People who have lost the use of a hand after a stroke or a spinal cord injury can often still open and close it if their own muscles are stimulated. We supply rehabilitation clinics and need a forearm functional electrical stimulation orthosis for the right arm, medium size. The wearer puts it on and takes it off at home with the other hand alone.

It must find the same five muscle sites every day: the extensors of fingers and thumb, the flexors of both, and the muscle at the base of the thumb. It holds the wrist in 10 to 20 degrees of extension. The clinician adapts it to the arm and renews whatever touches the skin without opening the sealed electronics. No live metal may touch the skin. One press on the orthosis stops all stimulation, even if the software has failed, and nothing is stimulated during charging. Our handset (2.4 GHz radio) and our 5 V charger (2.35 x 0.7 mm barrel plug) exist already.

| Target | Value |
|---|---|
| Volume | 2,000 a year |
| Production cost, with tools spread over five years | at most 450 euros |
| Length, so that the elbow can bend | at most 300 mm |
| Mass | at most 350 g |
| Push of the forearm against the back of the closed orthosis | 20 N |
| Push of a clenching hand at the base of the thumb | 30 N |
| Mean pressure on the back of the forearm | at most 10 kPa |
| Hand force to open it under load | at most 20 N |
| Spread of wrist girth within the size | 30 mm |
| Pulses, charge-balanced | up to 80 mA, 120 V, 300 µs a phase, 45 Hz |
| Current density at any site | at most 2 mA rms per cm² |
| Supply | 3.7 V, rechargeable |
| Use between charges, usual settings | at least 2 hours |
| Sealing | IP27 |

## Design

**Closing it with one hand**

The hard part is the closing. The wearer has one working hand, and the electrodes on the back of the forearm need a steady 20 N behind them. Straps all round would be light and cheap, but 20 N needs about 10 N of tension on each side, held while the same hand does up the fastener. I want something that is pressed down and stays down.

So a stiff hollow support lies along the thumb side of the forearm. From it a spiral crosses the back of the wrist, goes round the little-finger side and ends under the base of the thumb. It holds the wrist and leaves the fingers free. An arm hinged in the support swings over the forearm and carries a wing with the two extensor electrodes. One strap under the wrist remains; it carries no electrode.

The wing hangs on a ball 113 mm from the hinge, measured square to the load. The forearm's 20 N makes 2.26 N m there, and the opening spring adds 0.17. A friction hinge on a 4 mm pin would need 2.43 N m / (0.2 x 2 mm), about 6 kN of clamping. A ratchet holds the same torque with 67 N at 36.5 mm radius. The pawl is 2 mm thick and engages nearly 0.9 mm of tooth, so the face bears about 38 MPa, which is little for hardened 420 stainless.

The teeth are 2 degrees apart, which is 4 mm at the wing. A wing fixed to the arm could fall back 4 mm after the last click and lose its pressure. I let its neck slide 8 mm against a spring of 1.2 N/mm: 20.6 N right in, 11 N right out. After a full step back, about 16 N is left.

The ball lets the wing follow the arm's slope. The electrode centres lie 16 and 44 mm to each side of it, so 20 N splits into 14.7 N on 19 cm² and 5.3 N on 9.7 cm²: 7.7 and 5.5 kPa on even tissue.

To open, the wearer pinches a handle against the arm. The tooth's force passes within half a millimetre of the lever's pivot, so it hardly turns the lever, and friction is what must be overcome. With a coefficient of 0.2, 67 N x 0.2 x 29 mm is 0.39 N m; the pawl spring adds 0.19. That makes about 11 N at the handle's tip, 53 mm out, and 17 N at its middle, 35 mm out, where its grip starts. A torsion spring then lifts the arm through its 50 degrees.

**The wing pulls sideways**

The ball lies 53 mm beside the latch, so the same 20 N twists the arm's root with 1.05 N m. A bracket bent from 1.5 mm sheet, 24 mm developed, has a torsion constant of 24 x 1.5³ / 3 = 27 mm⁴. Over 40 mm it would twist 1.2 degrees and carry the pawl's tip about 0.6 mm sideways, before any play is counted. I choose an investment casting with a solid spine between 1.5 mm cheeks; I estimate 0.25 mm at the tip. The toothed sector is 4 mm thick against the pawl's 2 mm and is set 0.5 mm toward the side to which the load pushes.

The spiral sees the clenching hand. At the little-finger bend the lever is about 62 mm, so 30 N gives 1.9 N m. The section there is some 25 x 7 mm: taken as solid, 25 x 7² / 6 = 204 mm³ and 9 MPa; the lead channel about doubles that. Over the back of the wrist the lead channel takes nearly the whole width; the lever there is 46 mm, and I reckon 20 to 25 MPa. Moist glass-filled polyamide 6 breaks at about 100 MPa, so it carries a single push; how far the palm end gives is for a load test. I take the strap's pull as 30 N too.

**Current and water**

80 mA for two phases of 300 µs at 45 Hz is 80 x √(0.0006 x 45) = 13.1 mA rms. The smallest forearm cloth, 9.7 cm², sees 1.35 mA/cm², and the 7.0 cm² conductor behind it 1.9. The finger-flexor site may serve as return for two channels, 18.6 mA on 16 cm², or 1.2. The thumb-base cloth has 8.6 cm² and 1.5 mA/cm². The conductive backing behind it has 7.5 cm² with its snap, which makes 1.7; 6.6 cm² would be right at 2.0.

Wet viscose cloth brings the current to the skin at each site. On the forearm it lies over carbon-filled silicone in an insulating silicone tray, and the screws and studs are under the cloth. The trays sit on soft panels that click onto the shells with 4 mm medical snaps, so the clinician changes them without touching a seal.

Sealing a slot in which an arm swings would take a boot round the whole latch. I put a wall across the support instead. The latch side is open and drains; the elbow side holds board, cell and charging socket. A sponge gasket, a split grommet, a bonded window, sealing screws and a membrane vent close that room. The wing's two leads cross the hinge in a 2 mm silicone sheath, pinched by a fork on each side, with a slack loop between that only bends. The other leads run inside the support and the spiral.

A 280 mAh pouch cell of 30 x 20 x 5 mm fits beside the board. At an estimated 0.1 A it lasts 2.8 hours; at full output, 0.25 A, little more than one. The trigger on the wrist, the charger's plug and over-voltage each clear a hardware latch that stops the 120 V converter.

**Making 2,000 a year**

The shells are injection moulded: polyamide where the latch and hand loads run, ABS for the wing. Body and spiral are one piece, which saves a loaded joint but needs large slides in the mould. Nine slanted holes would need more slides, so they are drilled in a jig. The cost aim also decides the latch plates: sector and pawl lever are cut by laser, because 2,000 of each a year would hardly pay for a stamping die. The handle is moulded over the lever's tail. Pins, bushes and studs are turned, and gasket, cell pads and cloths are cut on steel-rule dies.

The window, strap bar, socket and trigger button go into the body first, then the spiral's covers, board and cell. The arm is built up with its bracket, lever and spring, lowered in and pinned. The cover brings the sector and gasket and closes the support with nine screws and one into the hinge pin. Wing, wrist insert, thumb pad, panels and strap follow. The wrist insert sits on two screws, so thicker or thinner ones can be fitted.

**Check against the brief**

- Length: met, about 274 mm. Mass: about 300 g of 350 by estimate; not shown until the pieces are added up.
- Forearm push, 20 N: met by calculation at the teeth. Bracket twist, the arm and the bracket's screws to be tested.
- Hand push, 30 N: strength for a single push met by estimate, 25 MPa of about 100; fatigue and creep at the channel and the ring's holes to be worked out, give to be tested.
- Pressure: missed. It is 7.7 kPa at 20 N, but the wearer can click the arm down past the neck's travel, where nothing limits it. Skin that feels little can be hurt that way, so a stop that the clinician sets to the forearm must end the closing before the neck is right in. Its place between arm and support, clear of lever and handle, the spread of forearms it must cover and the push it must bear have still to be worked out. Each millimetre of travel it keeps free costs 1.2 N of push; 1 mm and a full step back leave about 15 N, and the electrodes' contact at that push is to be tested.
- Opening force: 11 N at the handle's tip and 17 N at its middle by estimate; to be tested with wet teeth. Pinched less than 29 mm from the pivot it would take over 20 N, so the grip starts at the handle's middle, 35 mm from the pivot, where 0.58 N m and 0.03 more for the tooth's half millimetre take under 18 N; that leaves 18 mm, for one finger.
- Wrist girth: met, the strap takes up 40 mm. Wrist angle: to be tested on arms.
- One-handed use and the same five sites every day: to be tested on wearers; a site that falls beside its electrode needs a tray with another offset, or at the thumb base another pad and backing.
- Renewal: cloths, trays and wrist insert come off outside the sealed room. The thumb pad's carrier has its lead soldered on through the pad; unless the pad stretches over the carrier, it needs a slit.
- Pulses: the 120 V converter is laid out for 80 mA; to be tested, with the stop and the charging lockout.
- Current density: to be tested. As a mean over each cloth it is 1.5 at worst, and 1.9 if the current stays over the conductor behind the smallest forearm cloth. With a backing of 6.6 cm² the thumb base would have no margin; 7.5 cm² brings it to 1.7, for which its cloth and the 50 x 34 mm pad take more of the palm.
- Live metal: met while the latch room is dry, it lies inside or under cloth. But the thumb flexor's socket is in the open latch room, where water can bridge its 3 mm of air to the steel sector; its back must be sealed with resin, which isn't in the model yet. At 12 mm from the middle, as a quarter of the tray's length would have it, one of the two 1.5 mm holes in the thumb-flexor cloth would come over the contact washer. Both lie 6 mm from the middle, so the cloth can go in either way round. The nearer one is 7.6 mm from the washer's centre; less radii of 4 and 0.75 mm, that leaves 2.9 mm.
- Supply: met, 3.7 V. Use: 2.8 hours by estimate; to be tested.
- Charger and handset: the socket takes the plug; the radio link is to be tested.
- IP27: to be tested. The latch gets wet and dirty by design and will need rinsing.
- Volume: the processes suit 2,000 a year.
- Cost: not costed; pieces, assembly and tools spread over 10,000 must be priced against 450 euros. Laser-cut latch plates, jig-drilled holes and rule-die cutting serve it.

The opening spring works hard, at about 1,300 MPa when shut; it has to fit inside the bracket. Its set and fatigue life must be worked out before release; if they fall short, it needs thicker wire and more room, or less torque.

The model that follows doesn't yet have the stop that the arm's closing needs, nor the resin behind the thumb flexor's socket; both must be added before release.

design.py (build123d, millimetres) builds the pieces and their assembly, and ends with product, the parts list, where each made piece names the folder of its shop programs. Its other words: bodies: what moves as one, the first standing still; joins: how the copies of a body hold; joints: a tree, each at 0 in the pose drawn; after: joints that move first; holds_by: the pair that keeps a setting, or hand, or load; stops: copies that meet at the end of a range; springs: their two ends; cables: drawn only; order: each copy with the way it comes from, and how far; show: about six seconds of the product at work; stands: false if it is held, hung or bolted down; in_place: wound, tied or threaded where it sits; yearly: how many are made in a year; spec: the ratings, loads, sizes and flows of such a product; turn: leaves its place by turning; drives: what moves each axis. Part 1 of 3:

FILE: design.py
import math
from functools import cache

from build123d import *


def sin(angle):
    return math.sin(math.radians(angle))


def cos(angle):
    return math.cos(math.radians(angle))


def polar(radius, angle):
    return Vector(radius * cos(angle), radius * sin(angle))


def frame(origin, yaw=0, pitch=0, roll=0):
    return Pos(origin) * Rot(Z=yaw) * Rot(Y=-pitch) * Rot(X=roll)


def at(place, *point):
    return (place * Pos(*point)).position


# x runs toward the elbow, y from the thumb side to the little-finger side, z through the back of the forearm.
# ---- Mouldings and screws
WALL = 1.8
LINING = 1.6  # covers on the skin side
PANEL = 1.4
DRAFT, CHAMFER = 1, 0.3
BOND = 0.05  # glue line
SCREW_D, SCREW_HEAD_D, SCREW_HEAD_H = 2, 3.8, 1.7  # thread-forming screws
PILOT_D, CLEAR_D, BOSS_D, WELL_D, PAD_D, FLOOR = 1.6, 2.2, 4.4, 4.4, 7, 1.2
SUNK_HEAD_D, M2_PITCH = 4.48, 0.4  # ISO 10642, M2

# ---- Flexor support. Its skin side is one cylinder; z of TROUGH points to that cylinder's axis.
TROUGH, TROUGH_R = frame((0, 7.2, 43), -2.3, 4, -90), 64
BLADE = [  # top edge x, z; upper wall y, z; ledge y, z; bottom edge x, z
    (0.5, 61, -8.8, 51, -8.9, 42, -7, 27), (8, 62, -9, 52, -9.2, 44, 7, 21), (22, 64, -9, 51, -9.3, 45, 24, 19),
    (38, 64, -8.5, 49, -10, 47, 40, 17), (52, 65, -8.5, 50, -11.5, 47, 54, 16), (63, 65, -8.5, 51, -12.5, 47, 65, 15),
    (70, 60, -6.5, 52, -13, 47, 74, 14), (82, 61, -6.5, 52, -14, 47, 86, 12), (97, 63, -6.5, 53, -15, 47, 100, 10),
    (106, 64, -6.5, 59, -15.5, 46, 111, 6), (116, 65, -6.5, 61, -15.5, 47, 121, 1), (130, 67, -6.5, 62.5, -15.5, 48.5, 135, 0),
    (144, 67, -6.5, 63, -15, 49, 148, 0), (154, 60, -6, 56, -11.5, 44, 156, 1), (163, 47, -3.5, 43, -6, 35, 163, 3),
    (169, 33, 2, 31, 1, 25, 168, 6), (172, 22, 13, 21, 12, 17, 171, 9), (172, 19, 24, 18, 23.5, 16, 172, 12)]
LIP_Y = 27  # the shell curls no further under the forearm than this
GASKET, GASKET_GAP, GASKET_OUT, GASKET_IN = 1.6, 1, 1.9, 1.2  # soft sponge, which follows the shell between the screws; it reaches so far to each side of its line
GASKET_R, GASKET_ARCS = TROUGH_R + LINING + GASKET / 2, 7
GASKET_LINE = [(70.2, 58.9), (76, 58.4), (88, 59.6), (104, 61.6), (120, 63.4), (134, 64.6), (144, 63.2), (152, 57.6), (158.9, 48.2), (164.4, 35.8), (167.5, 23),
               (168.5, 13), (167.5, 9.3), (162, 5.3), (152, 2.7), (138, 2.3), (124, 3.5), (113, 7.3), (100, 11.9), (86, 14.5), (70.2, 16.9)]  # x, z of the gasket's line
VENT, VENT_D, VENT_T, VENT_BORE = frame((87, -0.8, 58.8), roll=2), 4, 0.2, 1.6  # under the handle: lets sound and air out, and no water in
PARTITION_X, RIB = 69, 1.4  # parts the wet latch from the dry electronics
COVER_SCREWS = [(-8, 47), (62, 26), (76, 52), (104, 56.8), (147, 55), (157, 35), (154, 10), (126, 9), (90, 19)]  # x, z
WINDOW, WINDOW_L, WINDOW_W, WINDOW_T = frame((125, -10.7, 55.7), 0, 6), 28, 9, 1.3
WINDOW_LEAN = 33
BODY_DRAW = 15  # the spiral leaves its mould leaning so far toward the elbow
PORT, PORT_BOSS_D, PORT_BOSS_L = frame((168.6, 0.8, 19.5), pitch=-90 - BODY_DRAW), 10, 13
SOCKET_D, SOCKET_L, SOCKET_FLANGE_D = 6, 11, 8  # sealed socket for the 2.35 x 0.7 plug of EIAJ RC-5320A class 1
BAR_Y, BAR_Z, BAR_D, BAR_ROOT, BAR_TIP, BAR_FROM, BAR_TO = -12.9, 37, 3.4, 6.4, 4, 0, 28.5
BAR_POST_X, BAR_POST_L, BAR_POST_W = -3.7, 10, 7.4
TENON_L, TENON_W, TENON_H, TENON_WALL = 8, 4.4, 10, 1.3
NOTCH, NOTCH_Y = [(69.2, 53.5), (70.2, 53.5), (70.8, 66), (68, 66)], -5.4  # x, z of the tapered notch before the handle's step, and y of its floor
NOTCH_BACK_W, NOTCH_BACK_H = 4.6, 12  # a pad at the partition's root carries the wall round the notch
GUARD = Vector(33.5, -9, 39)  # keeps the strap from sliding off the bar

# ---- Spiral, from the thenar end to the flexor support
THENAR = frame((-78, 36, 46), -12, -44)
SPIRAL = [  # edge nearer the elbow, edge nearer the fingers, thickness, width of the lead channel (0: right across)
    (at(THENAR, 4, -13, 0), at(THENAR, -4, -13, 0), 2.6, 5), (at(THENAR, 12, -11, 0), at(THENAR, -12, -11, 0), 4.5, 5),
    (at(THENAR, 11, 0, 0), at(THENAR, -13, 0, 0), 4.5, 5), (at(THENAR, 9, 15, -2.5), at(THENAR, -12, 15, 0), 4.5, 5),
    ((-70, 69, 37), (-89, 70, 53), 4.5, 5), ((-69, 87, 37.5), (-90, 85, 54), 5.5, 5), ((-61, 98, 41), (-79, 92, 59), 6.5, 11),
    ((-48, 99, 50), (-65, 89, 65), 7, 14), ((-37, 93, 61), (-54, 80, 71), 7, 16), ((-28, 81, 69), (-48, 68, 73), 6.5, 0),
    ((-21, 66, 73), (-44, 55, 76), 6.5, 0), ((-18, 48, 75), (-42, 42, 77), 6.5, 0), ((-15, 31, 74), (-39, 26, 73), 7.5, 0),
    ((-12, 19, 70), (-37, 15, 65), 8, 0), ((-7, 12, 65), (-29, 10, 52), 11.5, 0), ((-2, 11, 62), (-18, 9, 39), 15.5, 0)]
SPIRAL_CROWN = [(0.05, 0), (-0.01, 0.2), (0.02, 0.56), (0.12, 0.83), (0.22, 0.94), (0.3, 0.99), (0.39, 1.02), (0.47, 1.03),
                (0.56, 1.02), (0.76, 0.96), (0.96, 0.66), (1.02, 0.22), (0.95, 0)]  # across, and up as a share of the thickness
CHANNEL_RIM, CHANNEL_SLOPE, CHANNEL_LID, LID_GAP, CHANNEL_DEPTH = 2.4, 1.05, 1.4, 0.22, 2.2
CHANNEL_ROOF, FOOT_ROOF, FOOT_T = 3, 2.3, 7.5  # the roof is thinner where the spiral is deep
PALM_COVER_ROWS, SPIRAL_COVER_ROWS, BRIDGE_COVER_ROWS, COVER_ROW, INSERT_ROWS = (2.6, 5.3), (5.1, 8.45), (8.53, 13.97), 14, (8.3, 13)
PALM_LID, COVER_NOSE_ROW, COVER_NOSE_R = 1, 5.5, 4  # the spiral's cover ends in a round nose
INSERT_T = 5  # with its plate; thicker and thinner inserts go on the same two screws
PLATE_T, PLATE_ROWS, PLATE_EDGES, PLATE_PAD_D, PLATE_PAD_H = 1.2, (8.5, 12.8), (0.17, 0.88), 6, 0.5  # the plate in the insert's back
INSERT_SCREWS, INSERT_BOSS_DRAFT, INSERT_WELL_D = [(9.8, 0.46), (11.25, 0.46)], BODY_DRAW + 3, 5  # row, and share of the way across
TRIGGER_AT, TRIGGER_D, TRIGGER_TRAVEL = (12.15, 0.31), 6, 0.3  # row, and share of the way across
SWITCH_W, SWITCH_H, SWITCH_TOP, SWITCH_SEAT = 4.5, 1.3, 1.7, 2
SKIRT_D, SKIRT_T, SKIRT_GAP, SKIRT_SQUEEZE = 8.3, 0.5, 0.3, 0.45  # Shore 30; the roof bends the skirt's lip down further than the button travels, so it stays tight all round
POTTING_L, POTTING_W, POTTING_FROM, JOINT_Y, JOINT_Z = 6, 6.2, 0.5, 1, 0.6  # resin buries the switch's two lead joints, and holds the leads
RING, RING_D, RING_WIRE, RING_LEG = frame((-26.5, 68.5, 79.3), 14, 0, -14), 6.4, 2.6, 4.6
RING_FOOT_D, RING_FOOT_TOP, RING_FOOT_SEAT = 4, -1, -2.4
PLUG, PLUG_D, PLUG_H, PLUG_STEM_D, PLUG_STEM = frame((-53, 99.55, 60), roll=-63), 5.5, 1.2, 3, 3.5
PLUG_BARB_D, PLUG_BARB_L = 4, 1
PAD_L, PAD_W, PAD_T, PAD_RIM, PAD_FLOOR = 50, 34, 5, 4, 2.3
BACKING_RIM, CARRIER_L, CARRIER_W, CARRIER_FOOT, CARRIER_FOOT_D, PAD_SQUEEZE = 5, 30, 18, (7, -4), 3, 0.2
PAD_SCREWS, PAD_BOSS_H, PAD_BOSS_DRAFT = [(-7.3, -4.5), (-7.3, 4.5)], 1.1, 35  # a driver passes the bridge to reach them

# ---- Wing arm. ARM stands on the hinge, with x along the arm.
HINGE, ARM_PITCH = Vector(7, 0, 52), 12
ARM = frame(HINGE, 0, ARM_PITCH)
LIFT_SHUT, LIFT_OPEN, RELEASE = -1, 49, 4
ARM_ROWS = [  # inner edge, outer edge, height of the crown
    ((-2.5, 3.8, 5), (-2.5, -5.4, 5), 4.2), ((5, 4, 5), (5, -5.4, 5), 5), ((16, 5.5, 4), (14, -8.5, -2), 10),
    ((31, 7, 7), (36, -10, -2), 10), ((50, 10, 11), (60, -10.5, -2), 10), ((66, 17, 16), (83, -11, 3), 10),
    ((78, 27, 21), (103, -8, 4), 11), ((84, 39, 24), (115, 11, 14), 10), ((90, 52, 25), (125, 26, 22), 12),
    ((99, 63, 23), (134, 41, 24), 12.5), ((109, 72, 20), (141, 55, 22), 11), ((122, 76, 17), (141, 68, 18), 7.5),
    ((131, 77, 16), (135, 75, 16), 1)]
ARM_CROWN = [(0, 0), (0.003, 0.2), (0.02, 0.5), (0.14, 0.85), (0.35, 1.05), (0.55, 1.08), (0.68, 1.08), (0.74, 1.03),
             (0.9, 0.76), (0.98, 0.62), (0.997, 0.35), (1, 0)]
HEAD_CROWN = [(0, 0), (0.003, 0.17), (0.025, 0.43), (0.14, 0.76), (0.33, 1), (0.52, 1.06), (0.66, 1), (0.77, 0.89),
              (0.89, 0.67), (0.975, 0.4), (0.997, 0.17), (1, 0)]
ARM_WALLS = (WALL, WALL, WALL, 2.6, 3.5, 3.5, 3.2, 2.6, 2.2, WALL, WALL, WALL, WALL)  # at each row; thickest where the wing's offset twists the arm
SADDLE, SADDLE_T = [(-10.5, 1), (-5, 1), (3, 5.5), (4.2, 6), (9.5, 30), (-10.5, 30)], 2.2  # y, z of the ribs that sit on the bracket at its outer screws
SEAM = [(7, 7.4), (14.5, 0.6), (64, -1.2)]  # lower edge of the arm's cheek; it lies on the flexor support when shut
LINER_ARCH, LINER_EDGE = 0.25, [(62, 3.5), (101, 3.5), (108, -4), (150, -4), (150, 90), (62, 90)]  # leaves the handle its room
LINER_SCREWS, LINER_PAD = [(86, 12), (101, 30), (122, 66)], 2
SCOOP_R, SCOOP_W, SCOOP_WALL = 45, 30, 2.6  # the hollow for the thumb
SCOOP_ROWS = [(18, -2.5, 11.9, 24), (27, -2, 12.4, 24), (36, -1.5, 13, 25), (56, 0.6, 14.8, 30), (75, 2.7, 17.8, 31.5), (87, 3.7, 19.2, 31.5),
              (94, 4.4, 20.2, 32), (99, 5.5, 21.6, 32), (103, 6, 23.5, 32)]  # x, y, z of its bottom, and its lean
NECK_L, NECK_W, NECK_H, NECK_WALL, NECK_TRAVEL = 27, 16, 9.8, 1.4, 8
SLEEVE_PLAY, SLEEVE_FOOT, SLEEVE_FLARE = 0.15, 0.3, 3
NECK_SPRING_D, NECK_SPRING_WIRE, NECK_SPRING_TOP, NECK_SPRING_FREE = 12, 1, 11.9, 27.5  # presses the wing on the forearm with 11 to 20 N
HUB_D, HUB_H, GUIDE_BOSS_D, GUIDE_D, GUIDE_PLAY, GUIDE_HEAD_D, GUIDE_HEAD_H = 9.4, 8.5, 7.6, 4, 0.1, 5, 1.6
GUIDE_THREAD, GUIDE_PITCH, GUIDE_THREAD_L, GUIDE_RELIEF, GUIDE_RELIEF_D, GUIDE_HEX, INSERT_D, INSERT_L = 3, 0.5, 4, 1, 2.3, 2, 4, 4
HANDLE_STOP_X = 82
MID_Y = -1.2  # plane of the latch
BRACKET_W, BRACKET_T, BRACKET_R, WEB_Z, WEB_FROM, WEB_TO = 8, 1.5, 2.5, 7.4, -2, 61.5
WEB_UNDER, SPINE_UNDER, SPINE_DEEP, SPINE_FROM, SPINE_STEP = 6.1, 4.7, 2.4, 8.5, 26  # a solid spine takes the 1.1 N m with which the wing twists the bracket; z under it over the coil, over the sector and between them
CHEEK_END, CAST_R, CHEEK_ROOT_R, PIVOT_EYE_R = 53, 0.8, 0.5, 4.5
BRACKET_SCREWS, BRACKET_SEAT = (33, 43, 50, 57), 5.4
LEAD_WAY, LEAD_WAY_Y = (13.5, 30), 0.9  # between these x the spine is narrower, and the wing's leads rise beside it
FAN_R, FAN_ANGLE, FAN_HOLES = 33, -47, [(25, -17, 8), (26.5, -36, 4)]  # radius, angle, diameter
HINGE_D, BUSH_D, BUSH_FLANGE_D, BUSH_FLANGE, EYE_R = 3.95, 6, 8, 0.5, 5.5
BUSH_SEAT, BUSH_BORE, BUSH_L, SIDE_PLAY = BUSH_D + 0.02, 4, BRACKET_W / 2 - 0.1, 0.1
PIN_BORE, PIN_SEAT, PIN_THREAD_L, KNURL_D, KNURL_L, KNURL_GRIP = HINGE_D + 0.05, 2.1, 4, 3.5, 2, 0.1
SLOT_Y, SLOT_R, SLOT_FROM, SLOT_END = MID_Y - BRACKET_W / 2 - BUSH_FLANGE - SIDE_PLAY, 10.6, -0.4, 67.6
PIN_BOSS_Y, PIN_SCREW_Y = 2 * MID_Y - SLOT_Y, 7.15
PIN_L = KNURL_L + PIN_BOSS_Y - SLOT_Y + PIN_SEAT
COVER_TOP = [(-2, 59), (22, 59), (66, 63), (100, 66)]

# ---- Ratchet
STEEL, SECTOR_T, SECTOR_SHIFT = 2, 4, 0.5  # the sector is twice as wide as the pawl, and lies toward the side to which the wing's load pushes it
ROOT_R, TOOTH, TOOTH_STEP, TEETH, PAWL_ANGLE = 36, 0.9, 2, 14, -47
SECTOR_INNER_R, STOP_R = 25, 39.4
LIVE_GAP = 3  # air between the sector and the live socket of electrode 5
SECTOR_Y, SECTOR_FIX_R, SECTOR_SCREWS, SECTOR_DOWELS = MID_Y + SECTOR_T / 2 + SECTOR_SHIFT, 31, (-37, -14), (-48, -3)
SECTOR_THREAD, SECTOR_HEAD_D, SECTOR_HEAD_H, SECTOR_SEAT_Y, DOWEL_D = 2.5, 5, 2.1, 3.3, 3  # ISO 7045, M2.5
PIVOT, PIVOT_D, PIVOT_PLAY, RIVET_HEAD_D, RIVET_TAIL_D, RIVET_SET_D = Vector(46, -6.5), 3, 0.04, 4.2, 2.4, 3.4
LEVER_BORE, LEVER_GRIP, LEVER_HUB_D, LEVER_HUB_L = 5, 0.03, 6.5, BRACKET_W - 2 * BRACKET_T - 2 * SIDE_PLAY
TAIL_LOW, TAIL_HIGH, TAIL_END, TAIL_KEY_R, SEAT_R = -1.6, 2, 97, 1, 0.6
THROAT, THROAT_R = 2.8, 1.4  # the pawl's leg stands so far out from the teeth's root, which keeps its hook short and thick
PAWL_SPRING_D, PAWL_SPRING_WIRE, PAWL_SPRING_SEAT, PAWL_SPRING_FREE = 5.4, 0.7, -0.6, 8.6  # 13 N, which is 3 N at the tip of the handle
COIL_R, COIL_WIRE, COIL_PITCH, COIL_TURNS, COIL_LEG, COIL_ARM, COIL_PRELOAD = 6.6, 1.1, 1.11, 3, 14, 7, 92  # it unwinds as the arm opens: 170 N mm shut, 70 open
COIL_LEG_ANGLE, POST_D, ARBOR_D, ARBOR_BORE = -84, 3.6, 11, BUSH_D
ARBOR_SHIFT, COIL_HANG = 1, -56  # the arbor is bored off centre, so the coil hangs clear of the bracket's web, the way that its legs push it
HANDLE_ROWS = [(62.5, -12, -11), (65, -15, -12), (72, -17, -12), (81, -17.5, -11), (90, -15.5, -9), (96, -12.5, -7), (99, -8, -3)]  # x; y, z of the rim
GRIP_FROM = 81  # the rim starts here, 35 from the lever's pivot; nearer to it a pinch would take too much force

# ---- Extensor wing. Its skin side is one cylinder; z of WING points away from the arm it lies on.
WING, WING_R, WING_EDGE = frame((92, 46, 80.5), 4, 7, 3), 50, 46.3  # at this angle the plate's far edge is squared off
WING_ROWS = [  # near edge, far edge, height over the cylinder
    ((-65, -12), (-65, -5), -2), ((-63, -21), (-65, 8), 4.5), ((-56, -25), (-59, 22), 7.8), ((-45, -27), (-48, 31), 9.2),
    ((-24, -29), (-26, 35), 9.4), ((0, -32), (0, 37), 9.8), ((24, -35), (24, 37.5), 9.6), ((44, -35), (44, 37.5), 9.8),
    ((58, -30), (59, 38), 9.5), ((69, -19), (70, 38), 7), ((74, -6), (75, 33), 4), ((76, 9), (76, 19), -3)]
WING_CROWN = [(0, 0.2), (0.005, 0.52), (0.04, 0.78), (0.15, 0.92), (0.32, 0.99), (0.5, 1)]
WING_SCREWS = [(-45, -7), (7, -13), (-6, 13), (54, -8), (54, 11)]
BALL, BALL_D, BALL_FLAT, BALL_DROP, COLLAR_D, COLLAR_H = Vector(26, 4, 7), 10, 3.4, 5.5, 13.6, 3.8
STUD_NECK_D, STUD_SEAT, STUD_BORE, COLLAR_BORE = 6.4, 3, 4.2, 8.8
WING_TILT, WING_LEAN, WING_TURN = (-13, 7), (-7, 12), (-5, 5)  # until the wing meets its arm or a peg
PEG_D, PEG_BORE, PEG_X, PEG_L, PEG_HOLE_D, BALL_SEAT_D = 5, 2, 10.5, 6.5, 7.2, BALL_D + 0.2  # two pegs keep the wing from turning on its ball, and each leads a wire into it
WING_FLOOR = 1
FRICTION_BORE, FRICTION_CORD, FRICTION_DROP = 9, 1.5, 1.9  # an O-ring round the ball keeps the wing as it was set
WING_LIP = [  # x, y of the wing's edge; how far the panel's lip stands out, and up
    (10, -32, 1.5, 3), (24, -34, 1.5, 3), (43, -34, 2, 3), (57, -29, 4, 4), (68, -18, 9, 7), (73.5, -3, 17, 12), (75, 14, 13, 10), (75, 33, 4, 5),
    (66, 39, 3, 6), (44, 37.5, 1.5, 3), (22, 37.5, 1.5, 3), (0, 37, 1.5, 3), (-25, 35, 1.5, 3), (-47, 30.5, 1.5, 3), (-58, 21, 1.5, 3),
    (-64, 6, 1.5, 3), (-65, -8, 1.5, 3), (-62, -20, 1.5, 3), (-55, -25, 1.5, 3), (-43, -27, 1.5, 3), (-24, -29, 1.5, 3), (-8, -31, 1.5, 3), (6, -32, 1.5, 3)]
FLEXOR_LIP = [  # x, z of the shell's edge; how far the panel's lip stands out, laps the shell, and curls on under the forearm
    (103, 63.5, 1.2, 3, 0), (116, 65, 2, 7, 0), (130, 66.5, 3, 8, 0), (144, 66, 3.5, 8, 0), (154, 59, 4, 6, 0), (162.5, 47, 2.5, 4, 0), (167.5, 35, 2, 4, 0),
    (169.5, 29, 9, 8, 0), (171, 22, 2, 2, 0), (170, 10, 1.5, 2, 2), (163, 4, 1.5, 2, 6), (148, 2, 1.5, 2, 7), (134, 2, 1.5, 2, 6), (121, 3, 1.2, 2, 0)]

# ---- Electrodes: cylinder; place of the screw along and round it; offset of the middle; length, width, turn
BASE_T, CLOTH, POCKET_T, BASE_RIM, BASE_CORNER = 1.8, 1, 0.6, 2, 8
RIM_DROP, CONDUCTOR_T, CONDUCTOR_INSET, CONDUCTOR_PLAY = 0.3, 1.1, 4, 0.1  # the rim lies below the cloth's face, and the cloth laps the conductor all round
GROOVE_W, GROOVE_DEPTH = 1.6, 0.4
CLOTH_LEVEL = PANEL + BASE_T + CLOTH / 2
ELECTRODES = {1: ("wing", 43, 0, (-1, -4), 58, 42, -8), 2: ("wing", -20, 0, (2, -2), 38, 36, 0),
              4: ("trough", 134, 20, (0, 0), 50, 42, 50), 5: ("trough", 23, 7, (13.5, -1), 48, 30, 4)}
SNAP_HEAD_D, SNAP_NECK_D, SNAP_L, SNAP_FLANGE_D, SNAP_FLANGE, SNAP_SPIGOT_D = 3.9, 3.2, 2.4, 8, 0.6, 3.6  # the 4 mm medical snap
SNAP_SPIGOT, SNAP_SOCKET_D, SNAP_SOCKET_L, SNAP_BOSS_D = PANEL, 6.5, 3, 9.6
SNAP_COLLAR_D, SNAP_COLLAR, SNAP_LEDGE = 9, 0.4, 2.3  # the socket's collar lies behind the shell, and takes the pull of the stud
SNAP_CAP, TAG_L, TAG_W = 0.2, 7.5, 2.4
WASHER_D, WASHER_T, WASHER_HUB_D, BASE_SQUEEZE, CLOTH_HOLE_D = 8, 0.7, 5, 0.2, 1.5

# ---- Board and cell
BOARD, BOARD_T = frame((128, -2.6, 40), 0, 0, 90), 1.2
BOARD_OUTLINE = [(-24, -14), (-17, -21.5), (24, -21.5), (24, 6), (14, 14), (14, 19), (-14, 19), (-24, 10)]
BOARD_SCREWS = [(-20.5, 6), (2.4, -18), (20, 4)]
PLUG_ROW, PLUG_HEIGHT = -18.2, 6.3  # the plugs stand along the board's lower edge, where the cover is 10 away; height of the tallest, mated
BOARD_PLUGS = {"cell": (-12.5, 3, 1), "spiral": (-4.7, 4, 1.25), "wing": (8.1, 2, 1.25), "cover": (14.3, 3, 1.25), "charge": (20.6, 2, 1)}  # x, poles, pitch: no two are alike
CELL, CELL_SIZE = Vector(86.2, -3.5, 38), (30, 5, 20)
CELL_PAD, CELL_PAD_R, CELL_PAD_SQUEEZE, CELL_PLAY, CELL_RIBS, CELL_LIP, CELL_STOPS = (28, 18, 1.5), 1.5, 0.3, 0.3, (4, 8), 2, 14  # ribs: count and pitch; stops: how far apart
GROMMET_Z, GROMMET_W, GROMMET_Y, GROMMET_SQUEEZE, GROMMET_LIP = 37, 10, -0.3, 0.3, 1.2
LEAD_D, LEAD_GRIP_D, LEAD_PITCH, LEAD_Y = 0.7, 0.6, 1.4, 1  # each lead has a tight hole of its own, on which the grommet is split
SHEATH_D, SHEATH_GRIP, SHEATH_Y = 2, 1.8, 2.3  # a silicone sheath lies tight on the wing's two leads; a fork on each side of the hinge pinches it
FORK, FORK_W, FORK_T, FORK_TOP, ARM_FORK_Z = frame((21, 0, 29), pitch=-14), 5.4, 1.6, 3.8, 8.6  # the fork in the body, with x along the sheath; height of the sheath in the arm's fork

# ---- Wrist strap
STRAP_W, STRAP_T, STRAP_X, STRAP_END_X = 25, 1.2, 14.5, -17.5
BELLY, BELLY_R, WRIST, WRIST_R, LOOP, LOOP_R = Vector(5, 32.5), 15.7, Vector(48, 47), 29, Vector(79.5, 54.5), 1.85  # y, z
STRAP_SLANT, STRAP_SHIFT = 45, (22, 94)  # the strap moves toward the hand between these two distances along its slant, so that it points at the ring
STRAP_TAIL = -65  # its tail lies back under the wrist to this angle, and takes up or lets out 40 of its length
CUSHION_T, CUSHION_W, CUSHION_ARC = 3, 24, (-95, -25)
TAB_L, TAB_W, TAB_R = 26, 9, 2.2  # the pull tab is a loop of tape; radius of its fold
CUSHION_R = WRIST_R - (STRAP_T + CUSHION_T) / 2
HOOK_WIRE, HOOK_R, HOOK_CURL, HOOK_TIP, HOOK_EYE = 1.8, 2.7, 165, 1, 8.5
HOOK_PITCH, FERRULE_FROM, FERRULE_L, FERRULE_WALL = HOOK_WIRE + 0.05, 2.2, 5, 0.6  # the wire's end lies along the shank, and a ferrule is crimped over both
HOOK_HEADING, HOOK_SHANK = 42, 7.5  # from the ring over the edge of the bridge

LOW = (Align.CENTER, Align.CENTER, Align.MIN)
HIGH = (Align.CENTER, Align.CENTER, Align.MAX)


# ---------------------------------------------------------------- Sculpted forms
def curve(points, closed=False):
    """A smooth curve that follows its control points."""
    n = len(points)
    return Edge.make_bspline(points, list(range(n + 1)) if closed else [0] * 3 + list(range(n - 2)) + [n - 3] * 3, 3, periodic=closed)


def blend(rows, t):
    """The control points of the section at row number t, which may lie between two rows."""
    rows = [[2 * a - b for a, b in zip(rows[0], rows[1])], *rows, [2 * a - b for a, b in zip(rows[-1], rows[-2])]]
    k = min(int(t), len(rows) - 4)
    t -= k
    w = ((1 - t) ** 3, 3 * t**3 - 6 * t * t + 4, -3 * t**3 + 3 * t * t + 3 * t + 1, t**3)
    return [(a * w[0] + b * w[1] + c * w[2] + d * w[3]) / 6 for a, b, c, d in zip(*rows[k:k + 4])]


def flattened(points):
    normal = (points[-1] - points[0]).cross(points[len(points) // 2] - points[0]).normalized()
    return [p - normal * (p - points[0]).dot(normal) for p in points]


def arched(points):
    return Wire([curve(points), Edge.make_line(points[-1], points[0])])


def flow(rows, span=None, section=arched, per_row=2):
    """A solid lofted through the rows, or through a span of them."""
    first, last = span or (0, len(rows) - 1)
    count = max(round((last - first) * per_row), 16)
    cuts = [blend(rows, first + (last - first) * k / count) for k in range(count + 1)]
    return Solid.make_loft([section(points) for points in (flattened(cuts[0]), *cuts[1:-1], flattened(cuts[-1]))])


def heading(points, k):
    """The direction of a chain of points at its point k."""
    return sum(((b - a).normalized() for a, b in zip(points[max(k - 1, 0):k + 1], points[max(k, 1):k + 2])), Vector()).normalized()


def hollowed(rows, walls, past=1.5):
    """The rows of the room inside a wall, which may differ from row to row; it runs out past the rim."""
    walls = walls if isinstance(walls, tuple) else [walls] * len(rows)
    room = [[p + heading([r[j] for r in rows], i).cross(heading(row, j)).normalized() * walls[i] for j, p in enumerate(row)] for i, row in enumerate(rows)]
    return [[r[0] + (o[0] - o[1]).normalized() * past, *r[1:-1], r[-1] + (o[-1] - o[-2]).normalized() * past] for r, o in zip(room, rows)]


def sleeve(radius, low, high):
    """The layer from low to high over a hollow cylinder that touches z = 0 along the x axis."""
    with BuildPart() as layer:
        with BuildSketch(Plane.YZ.offset(-150)):
            with Locations((0, radius)):
                Circle(radius - low)
                Circle(radius - high, mode=Mode.SUBTRACT)
            Polygon((0, radius), (-2 * radius, 0.6 * radius), (-2 * radius, -radius), (2 * radius, -radius), (2 * radius, 0.6 * radius), align=None, mode=Mode.INTERSECT)
        extrude(amount=400)
    return layer.part


def pin(place, diameter, low, high, draft=0):
    """A round boss or hole along z of a place. It has its diameter at high, and widens toward low by the draft."""
    length = abs(high - low)
    plane = Plane(place * Pos(0, 0, low) * Rot(X=0 if high > low else 180))
    if draft:
        return Solid.make_cone(diameter / 2 + length * math.tan(math.radians(draft)), diameter / 2, length, plane)
    return Solid.make_cylinder(diameter / 2, length, plane)


def across(x, z, y=0):
    """A place in the flexor support whose z points to the forearm."""
    return frame((x, y, z), roll=-90)


def side_prism(points, low, high):
    """A polygon of x, z drawn out from y = low to high."""
    return Solid.extrude(Face(Wire.make_polygon([(x, low, z) for x, z, *_ in points])), (0, high - low, 0))


def beyond(x):
    return side_prism([(x, -20), (200, -20), (200, 90), (x, 90)], -30, 50)


def level(solid, place, start):
    """Where z of a place, followed from start toward 0 and on, first meets the solid."""
    hits = solid.find_intersection_points(Axis(at(place, 0, 0, start), place.z_axis.direction * -math.copysign(1, start)))
    return (max if start > 0 else min)(at(place.inverse(), *point).Z for point, _ in hits)


def trough_y(x, z, height=0):
    """The y of the flexor support's skin side, or of a layer that lies so far over it."""
    axis = TROUGH.x_axis.direction
    p, e = (v - axis * v.dot(axis) for v in (Vector(x, 0, z) - at(TROUGH, 0, 0, TROUGH_R), Vector(0, 1, 0)))
    return (-p.dot(e) - math.sqrt(p.dot(e) ** 2 - e.dot(e) * (p.dot(p) - (TROUGH_R - height) ** 2))) / e.dot(e)


def blade_row(top_x, top_z, wall_y, wall_z, ledge_y, ledge_z, foot_x, foot_z):
    """Across the flexor support: top edge, shoulder, upper wall, ledge, belly, keel."""
    top_y = max(trough_y(top_x, top_z) + 0.6, wall_y + 2)
    foot_y = max(min(trough_y(foot_x, foot_z + 2) + 0.6, LIP_Y), wall_y + 3)
    size, drop, reach = min(1, (top_z - foot_z) / 30), ledge_z - foot_z, foot_y - ledge_y
    shoulder, wall, ledge = Vector(wall_y + 0.6 * size, top_z - 0.6 * size), Vector(wall_y, wall_z), Vector(ledge_y, ledge_z)
    points = [Vector(top_y, top_z), Vector((top_y + wall_y) / 2, top_z - 0.25 * size), shoulder, shoulder * 0.3 + wall * 0.7, wall,
              wall * 0.8 + ledge * 0.2, wall * 0.15 + ledge * 0.85, ledge,
              *(ledge + Vector(reach * u, -drop * v) for u, v in ((0.002, 0.07), (0.03, 0.4), (0.24, 0.8), (0.68, 0.96), (1, 1)))]
    return [Vector(foot_x + (top_x - foot_x) * (p.Y - foot_z) / (top_z - foot_z), p.X, p.Y) for p in points]


@cache
def spiral_rows():
    """For each row of the spiral: its edge nearer the elbow, the way across, the way out, width, thickness and channel."""
    middles = [(Vector(a) + Vector(b)) / 2 for a, b, *_ in SPIRAL] + [Vector(-1.5, 9, 44)]
    return [(Vector(a), (way := Vector(b) - Vector(a)).normalized(), way.cross(heading(middles, k)).normalized(), way.length, thick, channel)
            for k, (a, b, thick, channel) in enumerate(SPIRAL)]


def spiral_form(profile):
    """Rows from a profile(width, thickness, rim of the channel), which gives points across and outward."""
    return [[a + way * s + out * t for s, t in profile(width, thick, (width - channel) / 2 if channel else CHANNEL_RIM)]
            for a, way, out, width, thick, channel in spiral_rows()]


def spiral_place(row, share):
    """A place on the spiral's skin side, with z outward and x across."""
    a, b, over = blend(spiral_form(lambda width, thick, rim: [(0, 0), (width, 0), (0, 1)]), row)
    return Plane(a + (b - a) * share, x_dir=b - a, z_dir=(b - a).cross(over - a).cross(b - a)).location


def channel_profile(width, thick, rim):
    depth = max(thick - (CHANNEL_ROOF if thick < FOOT_T else FOOT_ROOF), CHANNEL_DEPTH)
    side = [(rim + CHANNEL_SLOPE * t, t) for t in (-1, 0, 0.9, 1.8)]
    room = width / 2 - side[-1][0]
    side += [(side[-1][0] + room * u, 1.8 + (depth - 1.8) * v) for u, v in ((0.3, 0.62), (0.62, 1))]
    return [*side, (width / 2, depth), *((width - s, t) for s, t in side[::-1])]


@cache
def body_rows():
    return spiral_form(lambda width, thick, rim: [(width * s, thick * t) for s, t in SPIRAL_CROWN]) + [blade_row(*row) for row in BLADE]


@cache
def body_skin(stock=0):
    rows = body_rows()
    return flow(rows[:len(SPIRAL)] + hollowed(rows, -stock, past=0)[len(SPIRAL):], (0.5, len(rows) - 1))


def room_rows(wall=WALL):
    return spiral_form(channel_profile) + hollowed(body_rows(), wall)[len(SPIRAL):]


@cache
def body_room():
    return flow(room_rows(), (1.6, len(body_rows()) - 1.4), per_row=2.5)


@cache
def arm_rows():
    rows = []
    for k, (a, b, crown) in enumerate(ARM_ROWS):
        share = min(max((k - 6) / 2.5, 0), 1)
        shape = [Vector(p) * (1 - share) + Vector(q) * share for p, q in zip(ARM_CROWN, HEAD_CROWN)]
        rows.append([Vector(a) + (Vector(b) - Vector(a)) * p.X + Vector(0, 0, crown * p.Y) for p in shape])
    return rows


@cache
def arm_skin():
    return flow(arm_rows(), per_row=3)


def on_wing(x, y, height=0):
    return Vector(x, y, math.sqrt(WING_R**2 - y * y) - WING_R + height)


@cache
def wing_rows():
    crown = WING_CROWN + [(1 - s, t) for s, t in WING_CROWN[-2::-1]]
    rows = []
    for near, far, height in WING_ROWS:
        spot = lambda s: tuple(Vector(far) + (Vector(near) - Vector(far)) * s)[:2]
        foot = min(height, 1) - 2
        rows.append([on_wing(*spot(-0.002), foot), *(on_wing(*spot(s), foot + (height - foot) * t) for s, t in crown), on_wing(*spot(1.002), foot)])
    return rows


@cache
def wing_skin():
    return flow(wing_rows(), per_row=3)


def wing_sleeve(low, high):
    """A layer over the wing's skin side, measured toward the forearm."""
    return Rot(X=180) * sleeve(WING_R, low, high)


def helical(place, radius, pitch, start, turns):
    """A coil about z of a place that runs clockwise from an angle."""
    return place * Rot(Z=start) * Edge.make_helix(pitch, pitch * turns, radius, lefthand=True)


def bead(path, section):
    """Rows for a lip along a path of x, y; section(point, heading, row) gives each row's control points."""
    points = [Vector(row[:2]) for row in path]
    return [section(p, heading(points, k), row) for k, (p, row) in enumerate(zip(points, path))]


def smooth_face(points):
    return Face(Wire([curve([Vector(*p) for p in points], closed=True)]))


def gasket_edge(reach, radius=GASKET_R, steps=12):
    """The gasket's edge so far outside its line, in a plane so far from the forearm's axis: arcs round the shell's rim, and a straight along the partition."""
    spots = [at(TROUGH.inverse(), x, trough_y(x, z, TROUGH_R - GASKET_R), z) for x, z in GASKET_LINE]
    line = Edge.make_spline([Vector(p.X, GASKET_R * math.asin(p.Y / GASKET_R)) for p in spots])
    flat = [line @ (k / steps / GASKET_ARCS) for k in range(steps * GASKET_ARCS + 1)]
    sides = [(b - a).normalized().rotate(Axis.Z, -90) for a, b in zip(flat, flat[1:] + flat[:1])]
    edge = [p + (sides[k - 1] + sides[k]) * reach / (1 + sides[k - 1].dot(sides[k])) for k, p in enumerate(flat)]
    points = [Vector(p.X, radius * math.tan(p.Y / GASKET_R), TROUGH_R - radius) for p in edge]
    arcs = [Edge.make_spline(points[k * steps:(k + 1) * steps + 1], parameters=list(range(steps + 1))) for k in range(GASKET_ARCS)]
    return Wire([*arcs, Edge.make_line(points[-1], points[0])])


def drill_point(diameter):
    return diameter / 2 / math.tan(math.radians(59))


def teardrop(length, diameter):
    """A drop along x, blunt at 0 and tapering to its length."""
    with BuildPart() as drop:
        with BuildSketch():
            with BuildLine():
                Bezier((0, 0), (0, 0.8 * diameter), (length, 0.5 * diameter), (length, 0))
                Line((length, 0), (0, 0))
            make_face()
        revolve(axis=Axis.X)
    return drop.part


def electrode_place(number):
    """On the skin side of the shell at the electrode's screw, z toward the forearm; and the radius of that shell."""
    shell, x, angle, *_ = ELECTRODES[number]
    place, radius = (WING * Rot(X=180), WING_R) if shell == "wing" else (TROUGH, TROUGH_R)
    return place * Pos(x, 0, radius) * Rot(X=angle) * Pos(0, 0, -radius), radius


def snap_seat(place, gap=BOND):
    """The bore for a snap socket, and the recess for the stud's flange."""
    return pin(place, SNAP_SOCKET_D + 2 * gap, -8, 0) + pin(place, SNAP_FLANGE_D + 0.2, 2, -SNAP_FLANGE - 0.1, 22)


def cover_seat(x, z):
    """The y under the head of a cover screw, which lies wholly under the skin side."""
    return round(min(trough_y(x, z + k * SCREW_HEAD_D / 2) for k in (-1, 1)) - SCREW_HEAD_H, 1)


def wing_seat(x, y):
    return round(on_wing(x, max(abs(y) - SCREW_HEAD_D / 2, 0)).Z + SCREW_HEAD_H + 0.2, 1)


def in_latch(y):
    """The plane of the latch's flat pieces: its x and y are the arm's x and z."""
    return ARM * frame((0, y, 0), roll=90)


LEVER_IN_ARM = frame((0, MID_Y + STEEL / 2, 0), roll=90)
LEVER_PIN = across(PIVOT.X, PIVOT.Y, MID_Y - BRACKET_W / 2)
NECK = at(ARM.inverse() * WING, *BALL) + Vector(0, 0, BALL_DROP)
PEGS = [at(WING.inverse() * ARM * Pos(NECK), k * PEG_X, 0, -BALL_DROP + 1) for k in (-1, 1)]
TRIGGER = spiral_place(*TRIGGER_AT)
TRIGGER_ROOF, TRIGGER_ROOM_D, TRIGGER_TOP = 5, 9.1, 9.8
INSERT_SPOTS = [Pos(spiral_place(*spot).position) * Pos(0, 0, PLATE_PAD_H) for spot in INSERT_SCREWS]  # on the faces of the bridge's two bosses
SECTOR_SPOTS, DOWEL_SPOTS = ([at(in_latch(0), *polar(SECTOR_FIX_R, angle)) for angle in angles] for angles in (SECTOR_SCREWS, SECTOR_DOWELS))
CARRIER_TOP = PAD_T - CLOTH
CARRIER_UNDER = CARRIER_TOP - SNAP_LEDGE
BOARD_SPOTS = [at(BOARD, x, y, BOARD_T) for x, y in BOARD_SCREWS]
CELL_BED = CELL_SIZE[1] / 2 + CELL_PAD[2] - CELL_PAD_SQUEEZE  # from the cell's middle to the ribs on each side
COIL_MIDDLE = polar(ARBOR_SHIFT + COIL_R - (COIL_WIRE + ARBOR_D) / 2, COIL_HANG)  # the coil rests on its arbor
COIL_FOOT = COIL_MIDDLE + polar(COIL_R, COIL_LEG_ANGLE - 90) + polar(COIL_LEG - 3, COIL_LEG_ANGLE)
POST = at(in_latch(0), *(COIL_FOOT + polar((POST_D + COIL_WIRE) / 2, COIL_LEG_ANGLE - 90)))
FOOT_TOP, *_, FOOT_BOTTOM = blend(body_rows(), COVER_ROW)
COVER_END = [FOOT_TOP + (FOOT_BOTTOM - FOOT_TOP) * share for share in (-0.3, 1.3)]


def cover_outline(gap=0):
    """Where the flexor support is open to its cover: all that lies on the elbow side of the spiral's foot."""
    a, b = (Vector(p.X + gap, p.Z - gap) for p in COVER_END)
    return side_prism([(b.X, -10), tuple(b), tuple(a), (a.X, 90), (200, 90), (200, -10)], -30, 60)


def window_face(inset=0):
    """The outline of the light window on its sloping facet."""
    with BuildSketch() as outline:
        SlotOverall(WINDOW_L - 2 * inset, WINDOW_W - 2 * inset)
    return Rot(X=90 - WINDOW_LEAN) * outline.face()


def grommet_outline(squeeze=0):
    return Solid.extrude(Face(Wire.make_polygon([(PARTITION_X - 1, y, GROMMET_Z + k * (GROMMET_W / 2 + squeeze + (y - GROMMET_Y) * 0.05))
                                                 for y, k in ((GROMMET_Y - squeeze / 2, -1), (GROMMET_Y - squeeze / 2, 1), (12, 1), (12, -1))])), (RIB + 2, 0, 0))


def sheath_slot(mouth, length):
    """The slot that pinches the leads' sheath, which lies along x; it opens toward z, with a lead-in from the height of its mouth."""
    half = SHEATH_GRIP / 2
    with BuildPart() as slot:
        with BuildSketch(Plane.YZ):
            with BuildLine():
                ThreePointArc((half, 0), (0, -half), (-half, 0))
                Polyline((-half, 0), (-half, mouth), (-half - CHAMFER, mouth + 2 * CHAMFER), (-half - CHAMFER, 9), (half + CHAMFER, 9), (half + CHAMFER, mouth + 2 * CHAMFER), (half, mouth), (half, 0))
            make_face()
        extrude(amount=length / 2, both=True)
    return slot.part


def lead_fork():
    """A rib on the keel, below the hinge, that holds the fixed end of the leads' loop."""
    with BuildPart() as fork:
        with BuildSketch(Plane(FORK * across(0, 0, FORK_TOP))):
            with Locations((0, FORK_W / 2)):
                Rectangle(FORK_T, 2 * FORK_W)
        extrude(amount=-13, taper=-DRAFT / 2)
        add(FORK * across(0, 0, SHEATH_Y) * sheath_slot(FORK_TOP - SHEATH_Y - CHAMFER, 2 * FORK_T), mode=Mode.SUBTRACT)
    return fork.part


# ---------------------------------------------------------------- Body
@cache
def body_blank(stock):
    """The hollow shell with its bosses and ribs, before its rim is trimmed."""
    with BuildPart() as room:
        add(body_room())
        add([pin(across(x, z), BOSS_D, -20, cover_seat(x, z) - FLOOR, 0.5) for x, z in COVER_SCREWS], mode=Mode.SUBTRACT)
        add([pin(across(p.X, p.Z), BOSS_D, -20, p.Y, DRAFT) for p in BOARD_SPOTS], mode=Mode.SUBTRACT)
        add([pin(across(HINGE.X, HINGE.Z), 10, -20, SLOT_Y + 1), pin(across(POST.X, POST.Z), POST_D - 0.03, -20, 3.6, 0.6)], mode=Mode.SUBTRACT)
        add([pin(spot, BOSS_D - 0.6, 4.5, 0, INSERT_BOSS_DRAFT) for spot in INSERT_SPOTS], mode=Mode.SUBTRACT)
        add(lead_fork(), mode=Mode.SUBTRACT)
        with Locations(VENT):
            Box(VENT_D + 1.5, 18, 5, align=LOW, mode=Mode.SUBTRACT)
        with BuildSketch(Plane(across(PARTITION_X + RIB / 2, 40, -20))):
            Rectangle(RIB + 0.5, 70)
        extrude(amount=38, taper=0.5, mode=Mode.SUBTRACT)
        with BuildSketch(Plane(across(PARTITION_X + RIB / 2, NOTCH[0][1] - RIB, NOTCH_Y + RIB))):
            Rectangle(NOTCH_BACK_W, NOTCH_BACK_H, align=(Align.CENTER, Align.MAX))
        extrude(amount=-5, taper=-DRAFT, mode=Mode.SUBTRACT)
        cradle, length, width = Plane(across(CELL.X, CELL.Z, -20)), CELL_SIZE[0] / 2 + CELL_PLAY, CELL_SIZE[2] / 2 + CELL_PLAY
        with BuildSketch(cradle):  # ribs under the cell
            with GridLocations(CELL_RIBS[1], 0, CELL_RIBS[0], 1):
                Rectangle(RIB + 0.4, 2 * width + CELL_LIP)
        extrude(amount=20 + CELL.Y - CELL_BED, taper=DRAFT, mode=Mode.SUBTRACT)
        with BuildSketch(cradle):  # lips at its sides, and stops between it and the board
            with GridLocations(CELL_RIBS[1], 2 * width + CELL_LIP, CELL_RIBS[0], 2):
                Rectangle(RIB + 0.6, CELL_LIP + 0.3)
            with Locations((length + RIB / 2, 0)), GridLocations(0, CELL_STOPS, 1, 2):
                Rectangle(RIB + 0.3, 2 * CELL_LIP)
        extrude(amount=20 + CELL.Y + 1.5, taper=DRAFT / 2, mode=Mode.SUBTRACT)
    with BuildPart() as blank:
        add(body_skin(stock))
        add(pin(PORT, PORT_BOSS_D, -PORT_BOSS_L, 0, 6))
        add(Pos(GUARD - Vector(2, 0, 0)) * Rot(X=-90) * teardrop(9, 4.6))
        add([pin(THENAR * Pos(spot), BOSS_D - 0.6, -0.6, PAD_BOSS_H, PAD_BOSS_DRAFT) for spot in PAD_SCREWS])
        add(room.part, mode=Mode.SUBTRACT)
    return blank.part

@cache
def body_moulding(stock=0):
    """The body as it leaves the mould; stock is the toolmaker's allowance on the flexor support's skin."""
    shut = in_latch(0) * Rot(Z=LIFT_SHUT)
    seam = [at(shut, x - 0.5 * (x < 10), z) for x, z in [(0, WEB_Z + 4), *SEAM[:2], (64.5, SEAM[2][1])]]
    with BuildPart() as body:
        add(body_blank(stock))
        add(TROUGH * sleeve(TROUGH_R, -LINING, 30) & cover_outline(), mode=Mode.SUBTRACT)
        land = TROUGH * sleeve(TROUGH_R, -LINING - GASKET_GAP, 30) & beyond(PARTITION_X - 1)
        add(land, mode=Mode.SUBTRACT)
        add(arm_slot(), mode=Mode.SUBTRACT)
        add(side_prism([*((p.X, p.Z) for p in seam), (seam[-1].X, 80), (seam[0].X, 80)], -20, SLOT_Y + 1), mode=Mode.SUBTRACT)  # the arm's cheek lies on this seam
        add([pin(across(x, z), PILOT_D, cover_seat(x, z) - 6.6, 30) for x, z in COVER_SCREWS], mode=Mode.SUBTRACT)
        add([pin(across(p.X, p.Z), PILOT_D, p.Y - 4.6, 0) for p in BOARD_SPOTS], mode=Mode.SUBTRACT)
        add(side_prism(NOTCH, -20, NOTCH_Y), mode=Mode.SUBTRACT)
        add([pin(across(HINGE.X, HINGE.Z), KNURL_D - KNURL_GRIP, SLOT_Y - KNURL_L - 0.1, 0), grommet_outline(), bar_tenon(BOND, 14),
             pin(PORT, SOCKET_D + 2 * BOND, -SOCKET_L - 1, 1), pin(PORT, SOCKET_FLANGE_D + 0.4, 0, 3)], mode=Mode.SUBTRACT)
        add(WINDOW * Pos(0, -3, 0) * Solid.extrude(window_face(-BOND), (0, 3 + WINDOW_T + BOND, 0)), mode=Mode.SUBTRACT)
        add(WINDOW * Solid.extrude(window_face(1.4), (0, 4.5, 0)), mode=Mode.SUBTRACT)
        with BuildSketch(Plane(TRIGGER * Pos(0, 0, TRIGGER_ROOF))):
            Circle(TRIGGER_ROOM_D / 2)
        extrude(amount=9, dir=(-sin(BODY_DRAW), 0, -cos(BODY_DRAW)), mode=Mode.SUBTRACT)
    return body.part


RING_LEGS = [RING * Pos(0, k * RING_D / 2, 0) for k in (-1, 1)]
BODY_HOLES = [  # drilled after moulding, along z of each place: diameter, from, to
    (TRIGGER, TRIGGER_D + 0.4, 9, TRIGGER_ROOF - 2), (PLUG, PLUG_STEM_D, 0.5, -5), (VENT, VENT_BORE, 4, -1),
    *((leg, RING_WIRE + 2 * BOND, 0, -8) for leg in RING_LEGS),
    *((THENAR * Pos(spot), PILOT_D, PAD_BOSS_H, -3.1) for spot in PAD_SCREWS), *((spot * Rot(X=180), PILOT_D, 0, -4.4) for spot in INSERT_SPOTS)]


def ring_foot(gap=0):
    """A foot of the strap ring, pointed like the drill that makes its seat."""
    radius = RING_FOOT_D / 2 + gap
    return turned([(1, RING_FOOT_SEAT - gap - drill_point(2 * radius - 2)), (radius, RING_FOOT_SEAT - gap), (radius, 0 if gap else RING_FOOT_TOP)])


def make_body():
    with BuildPart() as body:
        add(body_moulding())
        add([pin(*hole) for hole in BODY_HOLES], mode=Mode.SUBTRACT)
        add([leg * ring_foot(BOND) for leg in RING_LEGS], mode=Mode.SUBTRACT)
    return body.part


@cache
def make_flexor_cover():
    with BuildPart() as cover:
        add(body_skin() & TROUGH * sleeve(TROUGH_R, -LINING, 0))
        add(cover_outline(0.1) - side_prism([*COVER_TOP, (100, 80), (-2, 80)], -20, 20), mode=Mode.INTERSECT)
        add([pin(across(x, z), PAD_D, 30, cover_seat(x, z) - FLOOR - 0.6, 0.5) for x, z in COVER_SCREWS])
        add([pin(across(p.X, p.Z), SECTOR_HEAD_D + 3, 30, SECTOR_Y, DRAFT) for p in SECTOR_SPOTS])
        add([pin(across(p.X, p.Z), DOWEL_D - 0.05, 30, SECTOR_Y - SECTOR_T / 2) + pin(across(p.X, p.Z), DOWEL_D - 0.8, SECTOR_Y - SECTOR_T / 2, SECTOR_Y - SECTOR_T / 2 - 1, 20)
             for p in DOWEL_SPOTS])
        with BuildSketch(Plane(in_latch(SECTOR_Y))):  # a web ties the dowels to the bosses
            Circle(SECTOR_FIX_R + RIB / 2)
            Circle(SECTOR_FIX_R - RIB / 2, mode=Mode.SUBTRACT)
            Polygon((0, 0), *(polar(2 * SECTOR_FIX_R, angle) for angle in SECTOR_DOWELS), align=None, mode=Mode.INTERSECT)
        extrude(amount=-10, taper=-DRAFT)
        with BuildSketch(Plane(across(CELL.X, CELL.Z, CELL.Y + CELL_BED))):  # two ribs press the cell's pad; the leads pass between them
            with GridLocations(0, CELL_STOPS, 1, 2):
                Rectangle(CELL_PAD[0] - 4, RIB - 0.2)
        extrude(amount=10, taper=-DRAFT)
        add(pin(across(HINGE.X, HINGE.Z), 9, 30, PIN_BOSS_Y, DRAFT))
        for number in (4, 5):
            place = electrode_place(number)[0]
            spot = at(place, 0, 0, -SNAP_LEDGE)
            add(pin(across(spot.X, spot.Z), SNAP_BOSS_D + 0.6, 30, spot.Y - 3, DRAFT) - pin(place, 20, -12, -SNAP_LEDGE))
        add(TROUGH * sleeve(TROUGH_R, 0, 45), mode=Mode.SUBTRACT)
        for x, z in COVER_SCREWS:
            seat = cover_seat(x, z)
            add(pin(across(x, z), WELL_D, 40, seat, DRAFT) + pin(across(x, z), CLEAR_D, -9, 30) + pin(across(x, z), BOSS_D + 0.3, -9, seat - FLOOR), mode=Mode.SUBTRACT)
        add([pin(across(p.X, p.Z), SECTOR_HEAD_D + 0.4, 20, SECTOR_SEAT_Y, DRAFT) + pin(across(p.X, p.Z), SECTOR_THREAD + 0.3, 0, 5) for p in SECTOR_SPOTS], mode=Mode.SUBTRACT)
        add(across(HINGE.X, HINGE.Z, PIN_BOSS_Y) * turned([(PIN_BORE / 2 + CHAMFER, 0), (PIN_BORE / 2, CHAMFER), (PIN_BORE / 2, PIN_SEAT)]), mode=Mode.SUBTRACT)
        add(across(HINGE.X, HINGE.Z, PIN_SCREW_Y) * turned([(CLEAR_D / 2, -3), (CLEAR_D / 2, (CLEAR_D - SUNK_HEAD_D) / 2), (SUNK_HEAD_D / 2 + 0.1, 0.1), (SUNK_HEAD_D / 2 + 0.2, 4)]),
            mode=Mode.SUBTRACT)
        add([snap_seat(electrode_place(number)[0]) for number in (4, 5)], mode=Mode.SUBTRACT)
    return cover.part


def make_gasket():  # is cut flat and stuck to the cover, so its edges point to the axis of the forearm
    with BuildPart() as gasket:
        for reach, mode in ((GASKET_OUT, Mode.ADD), (-GASKET_IN, Mode.SUBTRACT)):
            add(Solid.make_loft([gasket_edge(reach, radius) for radius in (GASKET_R + GASKET, GASKET_R / 2)], ruled=True), mode=mode)
        add(sleeve(TROUGH_R, -LINING - GASKET, -LINING), mode=Mode.INTERSECT)
    return gasket.part


def make_vent():
    with BuildPart() as vent:
        Cylinder(VENT_D / 2, VENT_T, align=HIGH)
    return vent.part


def grommet_half(low, high):
    """The seal round the leads where they pass the partition, from y = low to high; each half is drawn a little into the other."""
    with BuildPart() as grommet:
        add(grommet_outline(GROMMET_LIP))
        add(beyond(PARTITION_X - BOND) - beyond(PARTITION_X + RIB + BOND) - grommet_outline(GROMMET_SQUEEZE), mode=Mode.SUBTRACT)
        add(side_prism([(0, 0), (100, 0), (100, 80), (0, 80)], low, high), mode=Mode.INTERSECT)
        add(TROUGH * sleeve(TROUGH_R, -LINING - GASKET_GAP, 30), mode=Mode.SUBTRACT)
        add([pin(frame((PARTITION_X, LEAD_Y, GROMMET_Z + (k - 2.5) * LEAD_PITCH), pitch=-90), LEAD_GRIP_D, -3, 4) for k in range(6)], mode=Mode.SUBTRACT)
    return grommet.part


def make_grommet():
    return grommet_half(-5, LEAD_Y + 0.05)


def make_grommet_cap():  # goes on when the leads are laid in
    return grommet_half(LEAD_Y - 0.05, 15)


def make_light_window():
    with BuildPart() as window:
        extrude(window_face(), WINDOW_T, dir=(0, 1, 0))
    return window.part


def bar_tenon(gap=0, length=TENON_H):
    with BuildPart() as tenon:
        with BuildSketch(Plane(across(BAR_POST_X, BAR_Z, BAR_Y + 1))):
            SlotOverall(TENON_L + 2 * gap, TENON_W + 2 * gap)
        extrude(amount=length)
    return tenon.part


def arm_slot(top=80, depth=12):
    """The room in which the arm's root and the latch move."""
    hub = across(HINGE.X, HINGE.Z) * turned([(SLOT_R - 1.8, SLOT_Y), (SLOT_R, SLOT_Y + 2), (SLOT_R, depth)])
    return hub + side_prism([(SLOT_FROM, 50), (SLOT_END, 50), (SLOT_END, top), (SLOT_FROM, top)], SLOT_Y, depth)


def make_strap_bar():
    with BuildPart() as rail:
        for x, height in ((BAR_POST_X, BAR_ROOT), (BAR_FROM, BAR_ROOT), (BAR_TO, BAR_TIP)):
            with BuildSketch(Plane.YZ.offset(x)):
                with Locations((BAR_Y, BAR_Z)):
                    SlotOverall(height, BAR_D, rotation=90)
        loft(ruled=True)
        fillet(rail.faces().sort_by(Axis.X)[-1].edges(), 1.2)
    with BuildPart() as bar:
        with BuildSketch(Plane(across(BAR_POST_X, BAR_Z, BAR_Y - BAR_D / 2 - 0.4))):
            SlotOverall(BAR_POST_L, BAR_POST_W)
        extrude(amount=14, taper=-2)
        fillet(bar.faces().sort_by(Axis.Y)[0].edges(), 1.8)
        add(body_skin(), mode=Mode.SUBTRACT)
        add([bar_tenon(), rail.part])
        with BuildSketch(Plane(across(BAR_POST_X, BAR_Z, BAR_Y + 1 + TENON_H) * Rot(X=180))):  # the post is cored out
            SlotOverall(TENON_L - 2 * TENON_WALL, TENON_W - 2 * TENON_WALL)
        extrude(amount=TENON_H + 1, taper=DRAFT, mode=Mode.SUBTRACT)
    return bar.part


def make_strap_ring():
    with BuildPart() as ring:
        with BuildLine(Plane.YZ) as path:
            Line((-RING_D / 2, -RING_LEG), (-RING_D / 2, 0))
            CenterArc((0, 0), RING_D / 2, 180, -180)
            Line((RING_D / 2, 0), (RING_D / 2, -RING_LEG))
        with BuildSketch(Plane((0, -RING_D / 2, -RING_LEG))):
            Circle(RING_WIRE / 2)
        sweep(path=path.line)
        with GridLocations(0, RING_D, 1, 2):
            add(ring_foot())
    return ring.part


def make_spiral_plug():
    with BuildPart() as plug:
        Cylinder(PLUG_D / 2, PLUG_H, align=LOW)
        fillet(plug.faces().sort_by(Axis.Z)[-1].edges(), 0.9)
        Cylinder(PLUG_STEM_D / 2, PLUG_STEM, align=HIGH)
        with Locations((0, 0, -PLUG_STEM)):
            Cone(PLUG_STEM_D / 2 - 0.3, PLUG_BARB_D / 2, PLUG_BARB_L, align=HIGH)
    return plug.part


def lid_profile(width, thick, rim, lid=CHANNEL_LID):
    side = [(rim + LID_GAP + CHANNEL_SLOPE * t, t) for t in (0, lid)]
    return side + [(width - s, t) for s, t in side[::-1]]


def cover_nose(gap=0):
    """The round seam between the spiral's cover and the palm's."""
    return pin(spiral_place(COVER_NOSE_ROW, 0.5), 2 * (COVER_NOSE_R + gap), -3, 3)


def make_bridge_cover():  # closes the lead channel and carries the trigger switch
    with BuildPart() as cover:
        add(flow(spiral_form(lid_profile), BRIDGE_COVER_ROWS, Wire.make_polygon))
        with BuildSketch(Plane(TRIGGER * Pos(0, 0, SWITCH_SEAT))):  # seat of the switch and its resin
            Circle(SWITCH_W / 2 + 0.75)
            with Locations((POTTING_FROM + POTTING_L / 2, 0)):
                RectangleRounded(POTTING_L + 0.4, POTTING_W + 0.4, 1.7)
        extrude(amount=1.1, dir=(0, 0, -1))
        add([pin(spot, PLATE_PAD_D + 0.4, -3, 3) for spot in INSERT_SPOTS], mode=Mode.SUBTRACT)
    return cover.part


def make_spiral_cover():  # closes the lead channel round the little-finger side
    corners = spiral_place(COVER_NOSE_ROW, 0.5) * Box(12, 8, 5, align=(Align.CENTER, Align.MAX, Align.CENTER)) - cover_nose()
    with BuildPart() as cover:
        add(flow(spiral_form(lid_profile), SPIRAL_COVER_ROWS, Wire.make_polygon))
        add(corners, mode=Mode.SUBTRACT)
    return cover.part


def make_palm_cover():  # closes the lead channel from there to under the thenar pad
    with BuildPart() as cover:
        add(flow(spiral_form(lambda *sizes: lid_profile(*sizes, PALM_LID)), PALM_COVER_ROWS, Wire.make_polygon))
        add(cover_nose(0.15), mode=Mode.SUBTRACT)
    return cover.part
